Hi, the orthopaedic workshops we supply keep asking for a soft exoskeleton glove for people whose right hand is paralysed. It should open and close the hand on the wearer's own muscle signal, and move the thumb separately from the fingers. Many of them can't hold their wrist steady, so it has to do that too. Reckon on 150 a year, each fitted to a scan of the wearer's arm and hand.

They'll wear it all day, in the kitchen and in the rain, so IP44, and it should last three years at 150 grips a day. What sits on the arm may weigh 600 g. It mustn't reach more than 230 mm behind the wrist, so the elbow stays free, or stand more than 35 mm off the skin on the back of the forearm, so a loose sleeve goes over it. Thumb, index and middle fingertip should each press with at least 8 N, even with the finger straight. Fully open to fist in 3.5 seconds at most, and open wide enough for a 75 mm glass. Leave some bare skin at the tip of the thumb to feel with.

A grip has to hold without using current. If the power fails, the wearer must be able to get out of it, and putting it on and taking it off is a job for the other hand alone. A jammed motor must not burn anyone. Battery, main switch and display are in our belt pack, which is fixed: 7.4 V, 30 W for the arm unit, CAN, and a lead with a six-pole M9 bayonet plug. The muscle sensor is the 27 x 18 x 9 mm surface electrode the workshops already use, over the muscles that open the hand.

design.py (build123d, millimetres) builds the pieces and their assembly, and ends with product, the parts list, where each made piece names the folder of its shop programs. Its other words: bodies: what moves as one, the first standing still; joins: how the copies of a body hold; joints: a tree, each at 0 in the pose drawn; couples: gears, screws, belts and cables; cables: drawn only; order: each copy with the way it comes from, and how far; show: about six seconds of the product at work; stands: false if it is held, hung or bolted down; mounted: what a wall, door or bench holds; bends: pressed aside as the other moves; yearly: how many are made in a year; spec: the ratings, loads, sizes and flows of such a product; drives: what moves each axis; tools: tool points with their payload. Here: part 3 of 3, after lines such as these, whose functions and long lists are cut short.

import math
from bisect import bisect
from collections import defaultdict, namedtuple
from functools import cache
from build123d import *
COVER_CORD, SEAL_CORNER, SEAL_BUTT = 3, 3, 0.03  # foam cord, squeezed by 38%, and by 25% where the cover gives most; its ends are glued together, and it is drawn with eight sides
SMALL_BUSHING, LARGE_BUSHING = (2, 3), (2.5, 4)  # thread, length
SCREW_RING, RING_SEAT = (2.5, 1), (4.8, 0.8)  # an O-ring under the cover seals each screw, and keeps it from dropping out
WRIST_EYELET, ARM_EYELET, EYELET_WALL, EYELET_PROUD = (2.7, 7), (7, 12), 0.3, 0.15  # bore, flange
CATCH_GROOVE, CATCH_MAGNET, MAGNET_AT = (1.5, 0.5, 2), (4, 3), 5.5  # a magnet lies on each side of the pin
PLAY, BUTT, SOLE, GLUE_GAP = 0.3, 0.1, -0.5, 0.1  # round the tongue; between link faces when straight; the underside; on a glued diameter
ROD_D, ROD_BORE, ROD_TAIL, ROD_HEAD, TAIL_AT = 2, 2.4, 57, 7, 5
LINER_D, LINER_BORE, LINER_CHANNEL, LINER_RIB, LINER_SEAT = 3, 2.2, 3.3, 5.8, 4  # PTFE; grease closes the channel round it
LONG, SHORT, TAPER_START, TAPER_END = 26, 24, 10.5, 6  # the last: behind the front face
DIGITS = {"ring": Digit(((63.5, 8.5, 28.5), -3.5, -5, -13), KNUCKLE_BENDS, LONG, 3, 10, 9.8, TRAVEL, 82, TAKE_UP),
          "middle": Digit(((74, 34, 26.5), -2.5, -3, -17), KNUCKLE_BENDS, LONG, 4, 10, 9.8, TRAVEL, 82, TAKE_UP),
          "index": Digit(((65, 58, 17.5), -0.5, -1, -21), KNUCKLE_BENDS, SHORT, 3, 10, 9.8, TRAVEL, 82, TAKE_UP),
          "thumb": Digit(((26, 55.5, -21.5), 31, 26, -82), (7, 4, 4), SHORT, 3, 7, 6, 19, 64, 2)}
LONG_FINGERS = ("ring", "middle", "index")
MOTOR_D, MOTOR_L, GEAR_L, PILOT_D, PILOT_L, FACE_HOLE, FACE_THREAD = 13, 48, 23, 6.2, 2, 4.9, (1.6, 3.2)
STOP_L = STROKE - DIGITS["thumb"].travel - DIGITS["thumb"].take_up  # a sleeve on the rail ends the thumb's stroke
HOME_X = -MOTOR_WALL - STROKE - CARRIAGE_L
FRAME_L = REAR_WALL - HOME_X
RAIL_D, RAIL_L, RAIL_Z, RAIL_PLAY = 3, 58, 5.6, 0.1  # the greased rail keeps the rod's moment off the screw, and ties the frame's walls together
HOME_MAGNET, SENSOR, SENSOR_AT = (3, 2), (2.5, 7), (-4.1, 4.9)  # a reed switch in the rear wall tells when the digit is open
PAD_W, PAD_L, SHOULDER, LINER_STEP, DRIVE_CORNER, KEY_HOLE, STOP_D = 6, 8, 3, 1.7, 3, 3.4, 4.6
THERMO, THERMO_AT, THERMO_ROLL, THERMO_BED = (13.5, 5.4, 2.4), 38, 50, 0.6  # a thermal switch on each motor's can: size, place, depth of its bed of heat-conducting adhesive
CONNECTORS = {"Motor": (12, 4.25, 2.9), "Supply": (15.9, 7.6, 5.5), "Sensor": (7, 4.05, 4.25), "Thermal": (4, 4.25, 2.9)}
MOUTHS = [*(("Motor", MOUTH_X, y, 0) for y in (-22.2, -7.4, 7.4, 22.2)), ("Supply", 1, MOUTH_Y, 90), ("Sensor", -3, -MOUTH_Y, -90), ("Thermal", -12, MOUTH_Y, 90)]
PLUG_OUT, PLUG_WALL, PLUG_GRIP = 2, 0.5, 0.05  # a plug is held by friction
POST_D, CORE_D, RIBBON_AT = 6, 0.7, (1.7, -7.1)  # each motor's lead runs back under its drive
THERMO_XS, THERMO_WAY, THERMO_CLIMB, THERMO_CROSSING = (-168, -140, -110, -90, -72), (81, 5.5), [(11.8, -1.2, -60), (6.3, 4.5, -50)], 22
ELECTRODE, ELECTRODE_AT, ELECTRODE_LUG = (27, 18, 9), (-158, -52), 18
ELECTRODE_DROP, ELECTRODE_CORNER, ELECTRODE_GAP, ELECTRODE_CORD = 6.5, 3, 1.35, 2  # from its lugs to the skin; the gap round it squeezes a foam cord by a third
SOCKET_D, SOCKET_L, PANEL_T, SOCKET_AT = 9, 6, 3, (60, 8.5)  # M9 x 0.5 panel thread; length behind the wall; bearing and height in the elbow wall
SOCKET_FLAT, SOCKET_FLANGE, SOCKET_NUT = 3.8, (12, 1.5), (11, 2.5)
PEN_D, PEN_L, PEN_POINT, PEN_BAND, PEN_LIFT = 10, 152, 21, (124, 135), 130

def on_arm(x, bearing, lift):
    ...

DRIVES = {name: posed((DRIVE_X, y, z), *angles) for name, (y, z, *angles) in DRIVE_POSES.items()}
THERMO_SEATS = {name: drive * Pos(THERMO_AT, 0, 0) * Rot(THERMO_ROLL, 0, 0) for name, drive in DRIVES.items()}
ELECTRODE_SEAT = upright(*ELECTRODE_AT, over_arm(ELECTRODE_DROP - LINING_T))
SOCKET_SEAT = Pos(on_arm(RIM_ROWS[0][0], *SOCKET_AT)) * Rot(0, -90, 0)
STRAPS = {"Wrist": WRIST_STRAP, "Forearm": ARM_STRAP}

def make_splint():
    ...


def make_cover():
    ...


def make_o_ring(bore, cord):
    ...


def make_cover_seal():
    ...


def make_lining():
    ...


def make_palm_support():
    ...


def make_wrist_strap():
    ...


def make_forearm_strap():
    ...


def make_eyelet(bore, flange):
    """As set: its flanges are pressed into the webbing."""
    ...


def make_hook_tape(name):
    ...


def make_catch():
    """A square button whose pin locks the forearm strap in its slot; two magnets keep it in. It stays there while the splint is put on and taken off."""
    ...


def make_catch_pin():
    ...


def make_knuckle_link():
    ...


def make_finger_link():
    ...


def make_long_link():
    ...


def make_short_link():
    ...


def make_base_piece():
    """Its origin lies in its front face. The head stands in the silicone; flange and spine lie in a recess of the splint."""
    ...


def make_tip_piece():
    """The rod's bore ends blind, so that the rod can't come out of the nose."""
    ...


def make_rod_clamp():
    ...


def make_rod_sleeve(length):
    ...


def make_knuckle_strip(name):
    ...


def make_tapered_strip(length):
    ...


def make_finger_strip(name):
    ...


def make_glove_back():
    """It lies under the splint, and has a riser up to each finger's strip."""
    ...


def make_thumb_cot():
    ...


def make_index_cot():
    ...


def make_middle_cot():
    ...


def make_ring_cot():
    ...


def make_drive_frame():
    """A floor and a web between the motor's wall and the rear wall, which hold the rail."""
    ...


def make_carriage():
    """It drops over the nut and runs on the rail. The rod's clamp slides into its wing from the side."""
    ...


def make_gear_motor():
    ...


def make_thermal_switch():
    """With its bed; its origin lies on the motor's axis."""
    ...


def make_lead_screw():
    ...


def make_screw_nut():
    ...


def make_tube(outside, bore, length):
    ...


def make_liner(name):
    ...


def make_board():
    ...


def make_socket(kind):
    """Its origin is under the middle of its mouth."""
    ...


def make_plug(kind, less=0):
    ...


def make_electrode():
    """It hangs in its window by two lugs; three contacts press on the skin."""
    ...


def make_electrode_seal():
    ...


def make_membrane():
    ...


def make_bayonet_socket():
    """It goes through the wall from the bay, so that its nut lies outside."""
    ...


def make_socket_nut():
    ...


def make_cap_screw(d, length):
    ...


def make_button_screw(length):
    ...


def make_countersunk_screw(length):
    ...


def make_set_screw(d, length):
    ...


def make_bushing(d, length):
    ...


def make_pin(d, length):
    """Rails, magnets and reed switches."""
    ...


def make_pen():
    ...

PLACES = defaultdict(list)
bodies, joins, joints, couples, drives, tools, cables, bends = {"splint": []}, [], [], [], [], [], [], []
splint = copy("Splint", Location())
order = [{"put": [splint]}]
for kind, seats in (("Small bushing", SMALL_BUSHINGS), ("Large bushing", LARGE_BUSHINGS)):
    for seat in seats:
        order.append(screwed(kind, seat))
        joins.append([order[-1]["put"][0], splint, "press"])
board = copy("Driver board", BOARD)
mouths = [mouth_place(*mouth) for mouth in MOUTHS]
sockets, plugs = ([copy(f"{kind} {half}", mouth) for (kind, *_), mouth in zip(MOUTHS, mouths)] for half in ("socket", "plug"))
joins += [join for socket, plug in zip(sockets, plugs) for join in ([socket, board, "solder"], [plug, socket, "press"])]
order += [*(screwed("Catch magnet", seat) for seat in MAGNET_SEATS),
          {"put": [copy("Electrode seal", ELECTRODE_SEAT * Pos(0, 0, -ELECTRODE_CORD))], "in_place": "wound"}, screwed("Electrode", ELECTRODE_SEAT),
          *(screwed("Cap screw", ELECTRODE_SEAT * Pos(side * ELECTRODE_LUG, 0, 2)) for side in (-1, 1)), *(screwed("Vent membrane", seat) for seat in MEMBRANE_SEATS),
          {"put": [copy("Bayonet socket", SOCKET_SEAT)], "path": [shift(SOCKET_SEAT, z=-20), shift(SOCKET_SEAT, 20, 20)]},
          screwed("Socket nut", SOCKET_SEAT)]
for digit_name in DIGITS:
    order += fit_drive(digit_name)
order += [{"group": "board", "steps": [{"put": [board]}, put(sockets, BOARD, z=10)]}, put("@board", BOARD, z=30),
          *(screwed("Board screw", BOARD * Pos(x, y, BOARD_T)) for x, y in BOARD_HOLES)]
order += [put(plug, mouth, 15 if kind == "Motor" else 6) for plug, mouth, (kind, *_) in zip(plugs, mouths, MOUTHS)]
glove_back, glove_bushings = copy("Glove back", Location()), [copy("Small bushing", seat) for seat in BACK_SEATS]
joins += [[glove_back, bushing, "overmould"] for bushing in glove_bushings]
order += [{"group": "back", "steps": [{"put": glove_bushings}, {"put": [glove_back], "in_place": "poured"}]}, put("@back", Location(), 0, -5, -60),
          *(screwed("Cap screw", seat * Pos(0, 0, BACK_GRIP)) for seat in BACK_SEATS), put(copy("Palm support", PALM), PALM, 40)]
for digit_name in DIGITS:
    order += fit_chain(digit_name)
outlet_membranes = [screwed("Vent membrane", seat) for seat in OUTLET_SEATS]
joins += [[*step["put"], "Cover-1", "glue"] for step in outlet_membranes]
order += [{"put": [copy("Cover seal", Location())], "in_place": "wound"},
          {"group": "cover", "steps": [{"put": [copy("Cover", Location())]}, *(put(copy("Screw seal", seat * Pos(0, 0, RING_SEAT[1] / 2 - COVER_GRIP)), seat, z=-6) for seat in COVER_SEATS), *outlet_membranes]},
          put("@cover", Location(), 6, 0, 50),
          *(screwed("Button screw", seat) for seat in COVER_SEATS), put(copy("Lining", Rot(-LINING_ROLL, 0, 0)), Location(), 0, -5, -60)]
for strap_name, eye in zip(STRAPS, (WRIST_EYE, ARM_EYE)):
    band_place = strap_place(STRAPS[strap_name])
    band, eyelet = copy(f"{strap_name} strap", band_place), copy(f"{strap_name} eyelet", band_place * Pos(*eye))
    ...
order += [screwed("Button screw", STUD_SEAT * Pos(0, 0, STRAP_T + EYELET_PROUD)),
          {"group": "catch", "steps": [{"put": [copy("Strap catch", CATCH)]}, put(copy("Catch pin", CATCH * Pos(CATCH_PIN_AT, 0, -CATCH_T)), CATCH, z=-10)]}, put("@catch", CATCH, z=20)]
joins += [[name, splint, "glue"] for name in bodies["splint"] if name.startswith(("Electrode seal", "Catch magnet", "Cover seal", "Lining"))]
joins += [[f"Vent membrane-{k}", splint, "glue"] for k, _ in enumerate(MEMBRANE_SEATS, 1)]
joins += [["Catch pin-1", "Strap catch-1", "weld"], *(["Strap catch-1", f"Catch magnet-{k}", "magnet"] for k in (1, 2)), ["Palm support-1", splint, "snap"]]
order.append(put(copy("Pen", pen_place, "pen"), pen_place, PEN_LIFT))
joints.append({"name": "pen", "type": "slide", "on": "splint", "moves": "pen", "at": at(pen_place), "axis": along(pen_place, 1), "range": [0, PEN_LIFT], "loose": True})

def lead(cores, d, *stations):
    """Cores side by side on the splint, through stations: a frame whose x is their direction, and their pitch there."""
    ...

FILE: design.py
# Supply: the belt unit's protected 7.4 V lithium-ion pack, which trips at 8 A; its switch and its bayonet plug cut the drives. The belt unit is a controller of its own and is left out.
# 7.4 V rail, 3.7 A with all four motors stalled: bayonet socket, six-core lead (two cores each for plus and ground, one CAN pair), J5, 4 A fuse F1.
# 3.3 V rail: regulator U7 on the board, 0.08 A: controller U1, CAN transceiver U6, shift register U8, the motors' Hall sensors.
# Ring, middle, index and thumb motor: 1 A fuses F2 to F5, bridges U2 to U5 (1.3 A; limited to 0.9 A), sockets J1 to J4, eight cores each for three phases and three Hall sensors.
# Home switches: two more cores in each motor's plug, read through U8 with the bridges' fault flags.
# Electrode: J6, three-core lead, fed through 1 kilohm, to an analogue input of U1; it is a type BF part, whose own resistors keep a fault under 50 microamperes at the skin.
# Thermal switches: J7, one core through all four in a row, between U1 and the bridges' enable inputs; a motor at 50 C, or a broken core, stops every drive.
# There are no brakes: the screws lock themselves. U1 cuts a motor's current half a second after it stalls, so a grip, however long, makes no heat.
# Without power the hand is freed by opening the straps and the palm support, and peeling off the cots.
outlets = [mouth * Pos(PLUG_OUT, 0, CONNECTORS[kind][2] / 2) for (kind, *_), mouth in zip(MOUTHS, mouths)]
for outlet, drive in zip(outlets, DRIVES.values()):
    under = drive * Pos(0, RIBBON_AT[0], RIBBON_AT[1])
    cables += lead(8, CORE_D, (outlet * Pos(0, 1, 0), 1), (outlet * Pos(0, 1, -4.5) * Rot(0, 180, 0), 0.9),
                   *((under * place, CORE_D + 0.05) for place in (Pos(-FRAME_L - SHOULDER, 0, 0), Location(), Pos(MOTOR_L + 0.5, -1, 0), Pos(MOTOR_L, -1, 6) * Rot(0, 180, 0))))
    cables += lead(2, CORE_D, (outlet * Pos(0, -4, 0), 1), (drive * Pos(HOME_X - PLAY - SENSOR[1], *SENSOR_AT), 1))
cables += lead(6, 1.2, (outlets[4], 2), (SOCKET_SEAT * Pos(0, 0, -PANEL_T - SOCKET_L) * Rot(0, -90, 0), 1.3))
cables += lead(3, 0.8, (outlets[5], 1.25), (ELECTRODE_SEAT * Pos(-10, 0, ELECTRODE[2] - ELECTRODE_DROP) * Rot(0, 0, -90) * Rot(0, 90, 0), 0.9))
ways = [outlets[6], *(Pos(on_arm(x, *THERMO_WAY)) for x in THERMO_XS),
        *(DRIVES["thumb"] * Pos(THERMO_CROSSING, y, z) * Rot(slope, 0, -90) for y, z, slope in THERMO_CLIMB)]
crowns = [drive * Pos(THERMO_CROSSING, 0, MOTOR_D / 2 + CORE_D) * Rot(0, 0, -90) for drive in DRIVES.values()][::-1]
ins, outs = ([seat * Pos(-THERMO[0] / 2, side * THERMO[1] / 4, (MOTOR_D + THERMO[2]) / 2) for seat in THERMO_SEATS.values()][::-1] for side in (1, -1))
for side, stations, pole in ((1, ways + crowns[:1], ins[0]), (-1, ways + crowns, outs[-1])):
    cables += lead(1, CORE_D, *((place * Pos(0, side / 2, 0), 0) for place in stations), (pole, 0))
for start, crown_place, end in zip(outs, crowns[1:], ins[1:]):
    cables += lead(1, CORE_D, (start * Rot(0, 0, 180), 0), (crown_place * Pos(0, 3, 0), 0), (end, 0))


def placed(piece, shape):
    return [place * shape for place in PLACES[piece]]


if __name__ == "__main__":
    assembly = Compound(children=[
        *placed("Splint", make_splint()),  # Splint
        *placed("Cover", make_cover()),  # Cover
        *placed("Cover seal", make_cover_seal()),  # Cover seal
        *placed("Screw seal", make_o_ring(*SCREW_RING)),  # Screw seal
        *placed("Lining", make_lining()),  # Lining
        *placed("Palm support", make_palm_support()),  # Palm support
        *placed("Wrist strap", make_wrist_strap()),  # Wrist strap
        *placed("Forearm strap", make_forearm_strap()),  # Forearm strap
        *placed("Wrist eyelet", make_eyelet(*WRIST_EYELET)),  # Wrist eyelet
        *placed("Forearm eyelet", make_eyelet(*ARM_EYELET)),  # Forearm eyelet
        *placed("Wrist hook tape", make_hook_tape("Wrist")),  # Wrist hook tape
        *placed("Forearm hook tape", make_hook_tape("Forearm")),  # Forearm hook tape
        *placed("Strap catch", make_catch()),  # Strap catch
        *placed("Catch pin", make_catch_pin()),  # Catch pin
        *placed("Catch magnet", make_pin(*CATCH_MAGNET)),  # Catch magnet
        *placed("Base piece", make_base_piece()),  # Base piece
        *placed("Knuckle link", make_knuckle_link()),  # Knuckle link
        *placed("Long link", make_long_link()),  # Long link
        *placed("Short link", make_short_link()),  # Short link
        *placed("Finger link", make_finger_link()),  # Finger link
        *placed("Tip piece", make_tip_piece()),  # Tip piece
        *placed("Rod clamp", make_rod_clamp()),  # Rod clamp
        *placed("Rod tail", make_rod_sleeve(ROD_TAIL)),  # Rod tail
        *placed("Rod head", make_rod_sleeve(ROD_HEAD)),  # Rod head
        *placed("Knuckle strip", make_knuckle_strip("ring")),  # Knuckle strip
        *placed("Thumb knuckle strip", make_knuckle_strip("thumb")),  # Thumb knuckle strip
        *placed("Long strip", make_tapered_strip(LONG)),  # Long strip
        *placed("Short strip", make_tapered_strip(SHORT)),  # Short strip
        *placed("Finger strip", make_finger_strip("ring")),  # Finger strip
        *placed("Middle finger strip", make_finger_strip("middle")),  # Middle finger strip
        *placed("Thumb strip", make_finger_strip("thumb")),  # Thumb strip
        *placed("Glove back", make_glove_back()),  # Glove back
        *placed("Thumb cot", make_thumb_cot()),  # Thumb cot
        *placed("Index cot", make_index_cot()),  # Index cot
        *placed("Middle cot", make_middle_cot()),  # Middle cot
        *placed("Ring cot", make_ring_cot()),  # Ring cot
        *placed("Drive frame", make_drive_frame()),  # Drive frame
        *placed("Carriage", make_carriage()),  # Carriage
        *placed("Gear motor", make_gear_motor()),  # Gear motor
        *placed("Thermal switch", make_thermal_switch()),  # Thermal switch
        *placed("Lead screw", make_lead_screw()),  # Lead screw
        *placed("Screw nut", make_screw_nut()),  # Screw nut
        *placed("Rail", make_pin(RAIL_D, RAIL_L)),  # Rail
        *placed("Stop sleeve", make_tube(STOP_D, RAIL_D + 2 * RAIL_PLAY, STOP_L)),  # Stop sleeve
        *placed("Home switch", make_pin(*SENSOR)),  # Home switch
        *placed("Home magnet", make_pin(*HOME_MAGNET)),  # Home magnet
        *placed("Thumb liner", make_liner("thumb")),  # Thumb liner
        *placed("Index liner", make_liner("index")),  # Index liner
        *placed("Middle liner", make_liner("middle")),  # Middle liner
        *placed("Ring liner", make_liner("ring")),  # Ring liner
        *placed("Driver board", make_board()),  # Driver board
        *placed("Motor socket", make_socket("Motor")),  # Motor socket
        *placed("Motor plug", make_plug("Motor")),  # Motor plug
        *placed("Supply socket", make_socket("Supply")),  # Supply socket
        *placed("Supply plug", make_plug("Supply")),  # Supply plug
        *placed("Sensor socket", make_socket("Sensor")),  # Sensor socket
        *placed("Sensor plug", make_plug("Sensor")),  # Sensor plug
        *placed("Thermal socket", make_socket("Thermal")),  # Thermal socket
        *placed("Thermal plug", make_plug("Thermal")),  # Thermal plug
        *placed("Electrode", make_electrode()),  # Electrode
        *placed("Electrode seal", make_electrode_seal()),  # Electrode seal
        *placed("Vent membrane", make_membrane()),  # Vent membrane
        *placed("Bayonet socket", make_bayonet_socket()),  # Bayonet socket
        *placed("Socket nut", make_socket_nut()),  # Socket nut
        *placed("Small bushing", make_bushing(*SMALL_BUSHING)),  # Small bushing
        *placed("Large bushing", make_bushing(*LARGE_BUSHING)),  # Large bushing
        *placed("Button screw", make_button_screw(6)),  # Button screw
        *placed("Cap screw", make_cap_screw(2, 5)),  # Cap screw
        *placed("Board screw", make_cap_screw(2, 4)),  # Board screw
        *placed("Face screw", make_cap_screw(1.6, 5)),  # Face screw
        *placed("Frame screw", make_countersunk_screw(5)),  # Frame screw
        *placed("Clamp screw", make_set_screw(3, 3)),  # Clamp screw
        *placed("Pen", make_pen()),  # Pen
    ])


def made(name, material, finish, **more):
    return {name: {"folder": name.lower().replace(" ", "_"), "material": material, "finish": finish, **more}}


def thread(male, d, pitch, start, end):
    return {"male": male, "d": d, "pitch": pitch, "from": list(start), "to": list(end)}


MOTOR = "lead screw drive 13 mm: brushless motor 7.4 V 5 W with Hall sensors, 33:1 planetary gearbox with thrust bearings, self-locking Tr 4 x 1 screw and nut"
ROD = "push-pull rod, 1 x 19 nickel-titanium strand 1.7 in a PTFE jacket 2.0, made to length with swaged ends"
SOCKET = "bayonet panel socket M9, rear mounting, with flange seal, IP67, 6 poles, 12 V 3 A a pole"
BLACK, GLOVE = "#2e2c2d plastic", "#707173 rubber"

pieces = {
    **made("Splint", "PA12", "#3a3a3c plastic"), **made("Cover", "PA12", "#48484b plastic"), **made("Palm support", "PA12", "#4a4a4c plastic"),
    **made("Lining", "felt", "#1e1e1e felt"), **made("Wrist strap", "fabric", "#161616 fabric"), **made("Forearm strap", "fabric", "#161616 fabric"),
    **made("Strap catch", "stainless steel 430", "stainless steel"),
    **{k: v for name in PLACES if name.endswith((" piece", " link", "Drive frame", "Carriage")) for k, v in made(name, "PA12", BLACK).items()},
    **{k: v for name in PLACES if name.endswith((" strip", " cot", " back")) for k, v in made(name, "silicone", GLOVE).items()},
    **made("Rod clamp", "stainless steel 303", "stainless steel"),
    **made("Driver board", "FR4", "green"),
    "Gear motor": {"bought": MOTOR, "finish": "steel", "material": "steel", "grams": 36,
                   "threads": [thread(False, FACE_THREAD[0], 0.35, (0, side * FACE_HOLE, 0), (FACE_THREAD[1], side * FACE_HOLE, 0)) for side in (-1, 1)]},
    "Lead screw": {"bought": MOTOR, "finish": "steel", "material": "steel", "grams": 4.5},
    "Screw nut": {"bought": MOTOR, "finish": "bronze", "material": "phosphor bronze", "grams": 1.4},
    "Rod tail": {"bought": ROD, "finish": "stainless steel", "material": "stainless steel 304"},
    "Rod head": {"bought": ROD, "finish": "stainless steel", "material": "stainless steel 304"},
    "Rail": {"bought": f"ground stainless shaft {RAIL_D} x {RAIL_L}, hardened", "finish": "stainless steel", "material": "stainless steel 420"},
    "Stop sleeve": {"bought": f"nylon spacer 3.2 x 4.6 x {STOP_L}", "finish": "white plastic", "material": "PA6"},
    "Thermal switch": {"bought": "bimetal thermal switch 13.5 x 5.4 x 2.4, insulated, normally closed, opens at 50 C, gold contacts, with two leads", "finish": "white plastic", "grams": 0.5},
    "Home switch": {"bought": "reed switch 2.5 x 7, potted, with two leads, 10 mA", "finish": "black plastic", "grams": 0.2},
    **{f"{name.title()} liner": {"bought": f"PTFE tube {LINER_D} x {LINER_BORE}", "material": "PTFE", "finish": "white plastic", "flexible": True} for name in DIGITS},
    **{f"{kind} {half}": {"bought": f"{name} {half}", "finish": "white plastic"}
       for kind, name in (("Motor", "JST SH 10-pole 1 A"), ("Supply", "JST PH 6-pole 2 A"), ("Sensor", "JST GH 3-pole 1 A"), ("Thermal", "JST SH 2-pole 1 A")) for half in ("socket", "plug")},
    **{name: {"bought": f"EPDM sponge cord {d} mm", "material": "foam", "finish": "black rubber"} for name, d in (("Cover seal", COVER_CORD), ("Electrode seal", ELECTRODE_CORD))},
    "Vent membrane": {"bought": "self-adhesive vent disc 10.2 x 5.5 of water-repellent polyester mesh, IPX4", "material": "PET", "finish": "black plastic"},
    "Electrode": {"bought": "myoelectrode 18 x 27 with amplifier, 7.4 V 1 mA, type BF with 220 kilohm in each contact", "finish": "grey plastic", "grams": 4.5},
    "Bayonet socket": {"bought": SOCKET, "finish": "nickel", "material": "brass", "grams": 6, "threads": [thread(True, SOCKET_D, 0.5, (0, 0, PANEL_T), (0, 0, -PANEL_T))]},
    "Socket nut": {"bought": "panel nut M9 x 0.5, 11 across flats", "finish": "nickel", "material": "brass", "threads": [thread(False, SOCKET_D, 0.5, (0, 0, 0), (0, 0, SOCKET_NUT[1]))]},
    "Pen": {"bought": "ballpoint pen", "finish": "#b02a2e plastic", "prop": True},
    "Catch pin": {"bought": "weld pin 4 x 12, tip ignition", "material": "stainless steel 304", "finish": "stainless steel"},
    **{f"{name} hook tape": {"bought": f"sew-on hook tape, {strap.width} wide", "material": "fabric", "finish": "#161616 fabric"} for name, strap in STRAPS.items()},
    **{f"{name} eyelet": {"bought": f"eyelet with washer, bore {bore}, flange {flange}", "material": "brass", "finish": "nickel", "set": True}
       for name, (bore, flange) in zip(STRAPS, (WRIST_EYELET, ARM_EYELET))},
    **{name: {"bought": f"MAGNET {d}x{height}"} for name, (d, height) in (("Catch magnet", CATCH_MAGNET), ("Home magnet", HOME_MAGNET))},
    "Cap screw": {"bought": "ISO4762 M2x5", "finish": "blackened stainless steel"},
    "Screw seal": {"bought": "ORING {}x{}".format(*SCREW_RING)},
    "Small bushing": {"bought": "INSERT M2x3"}, "Large bushing": {"bought": "INSERT M2.5x4"},
    **{name: {"bought": standard, "finish": "stainless steel"} for name, standard in (
        ("Button screw", "ISO7380 M2.5x6"), ("Board screw", "ISO4762 M2x4"), ("Face screw", "ISO4762 M1.6x5"),
        ("Frame screw", "ISO10642 M2x5"), ("Clamp screw", "ISO4026 M3x3"))},
}
THUMB_OPEN = -DIGITS["thumb"].done
show = [{"move": {**dict.fromkeys(LONG_FINGERS, -8), "thumb": THUMB_OPEN}, "seconds": 0.8}, {"move": {"pen": PEN_LIFT}, "seconds": 0.3}, {"move": {"thumb": 3}, "seconds": 0.9},
        {"move": {**dict.fromkeys(LONG_FINGERS, 1), "thumb": THUMB_OPEN}, "seconds": 0.9}, {"move": dict.fromkeys(LONG_FINGERS, 11), "seconds": 1},
        {"move": dict.fromkeys(LONG_FINGERS, -1), "seconds": 1.2}, {"move": {"pen": 0}, "seconds": 0.3}, {"move": dict.fromkeys(DIGITS, 0), "seconds": 0.6}]

product = {
    "name": "Powered hand orthosis", "yearly": 150, "pieces": pieces, "bodies": bodies, "joins": joins, "joints": joints, "couples": couples,
    "drives": drives, "tools": tools, "cables": cables, "bends": bends, "order": order, "show": show, "stands": False,
    "mounted": [splint],  # it is strapped to the wearer's arm
    "spec": {"grams": 600, "volts": 7.4, "watts": 30, "ip": 44},
}
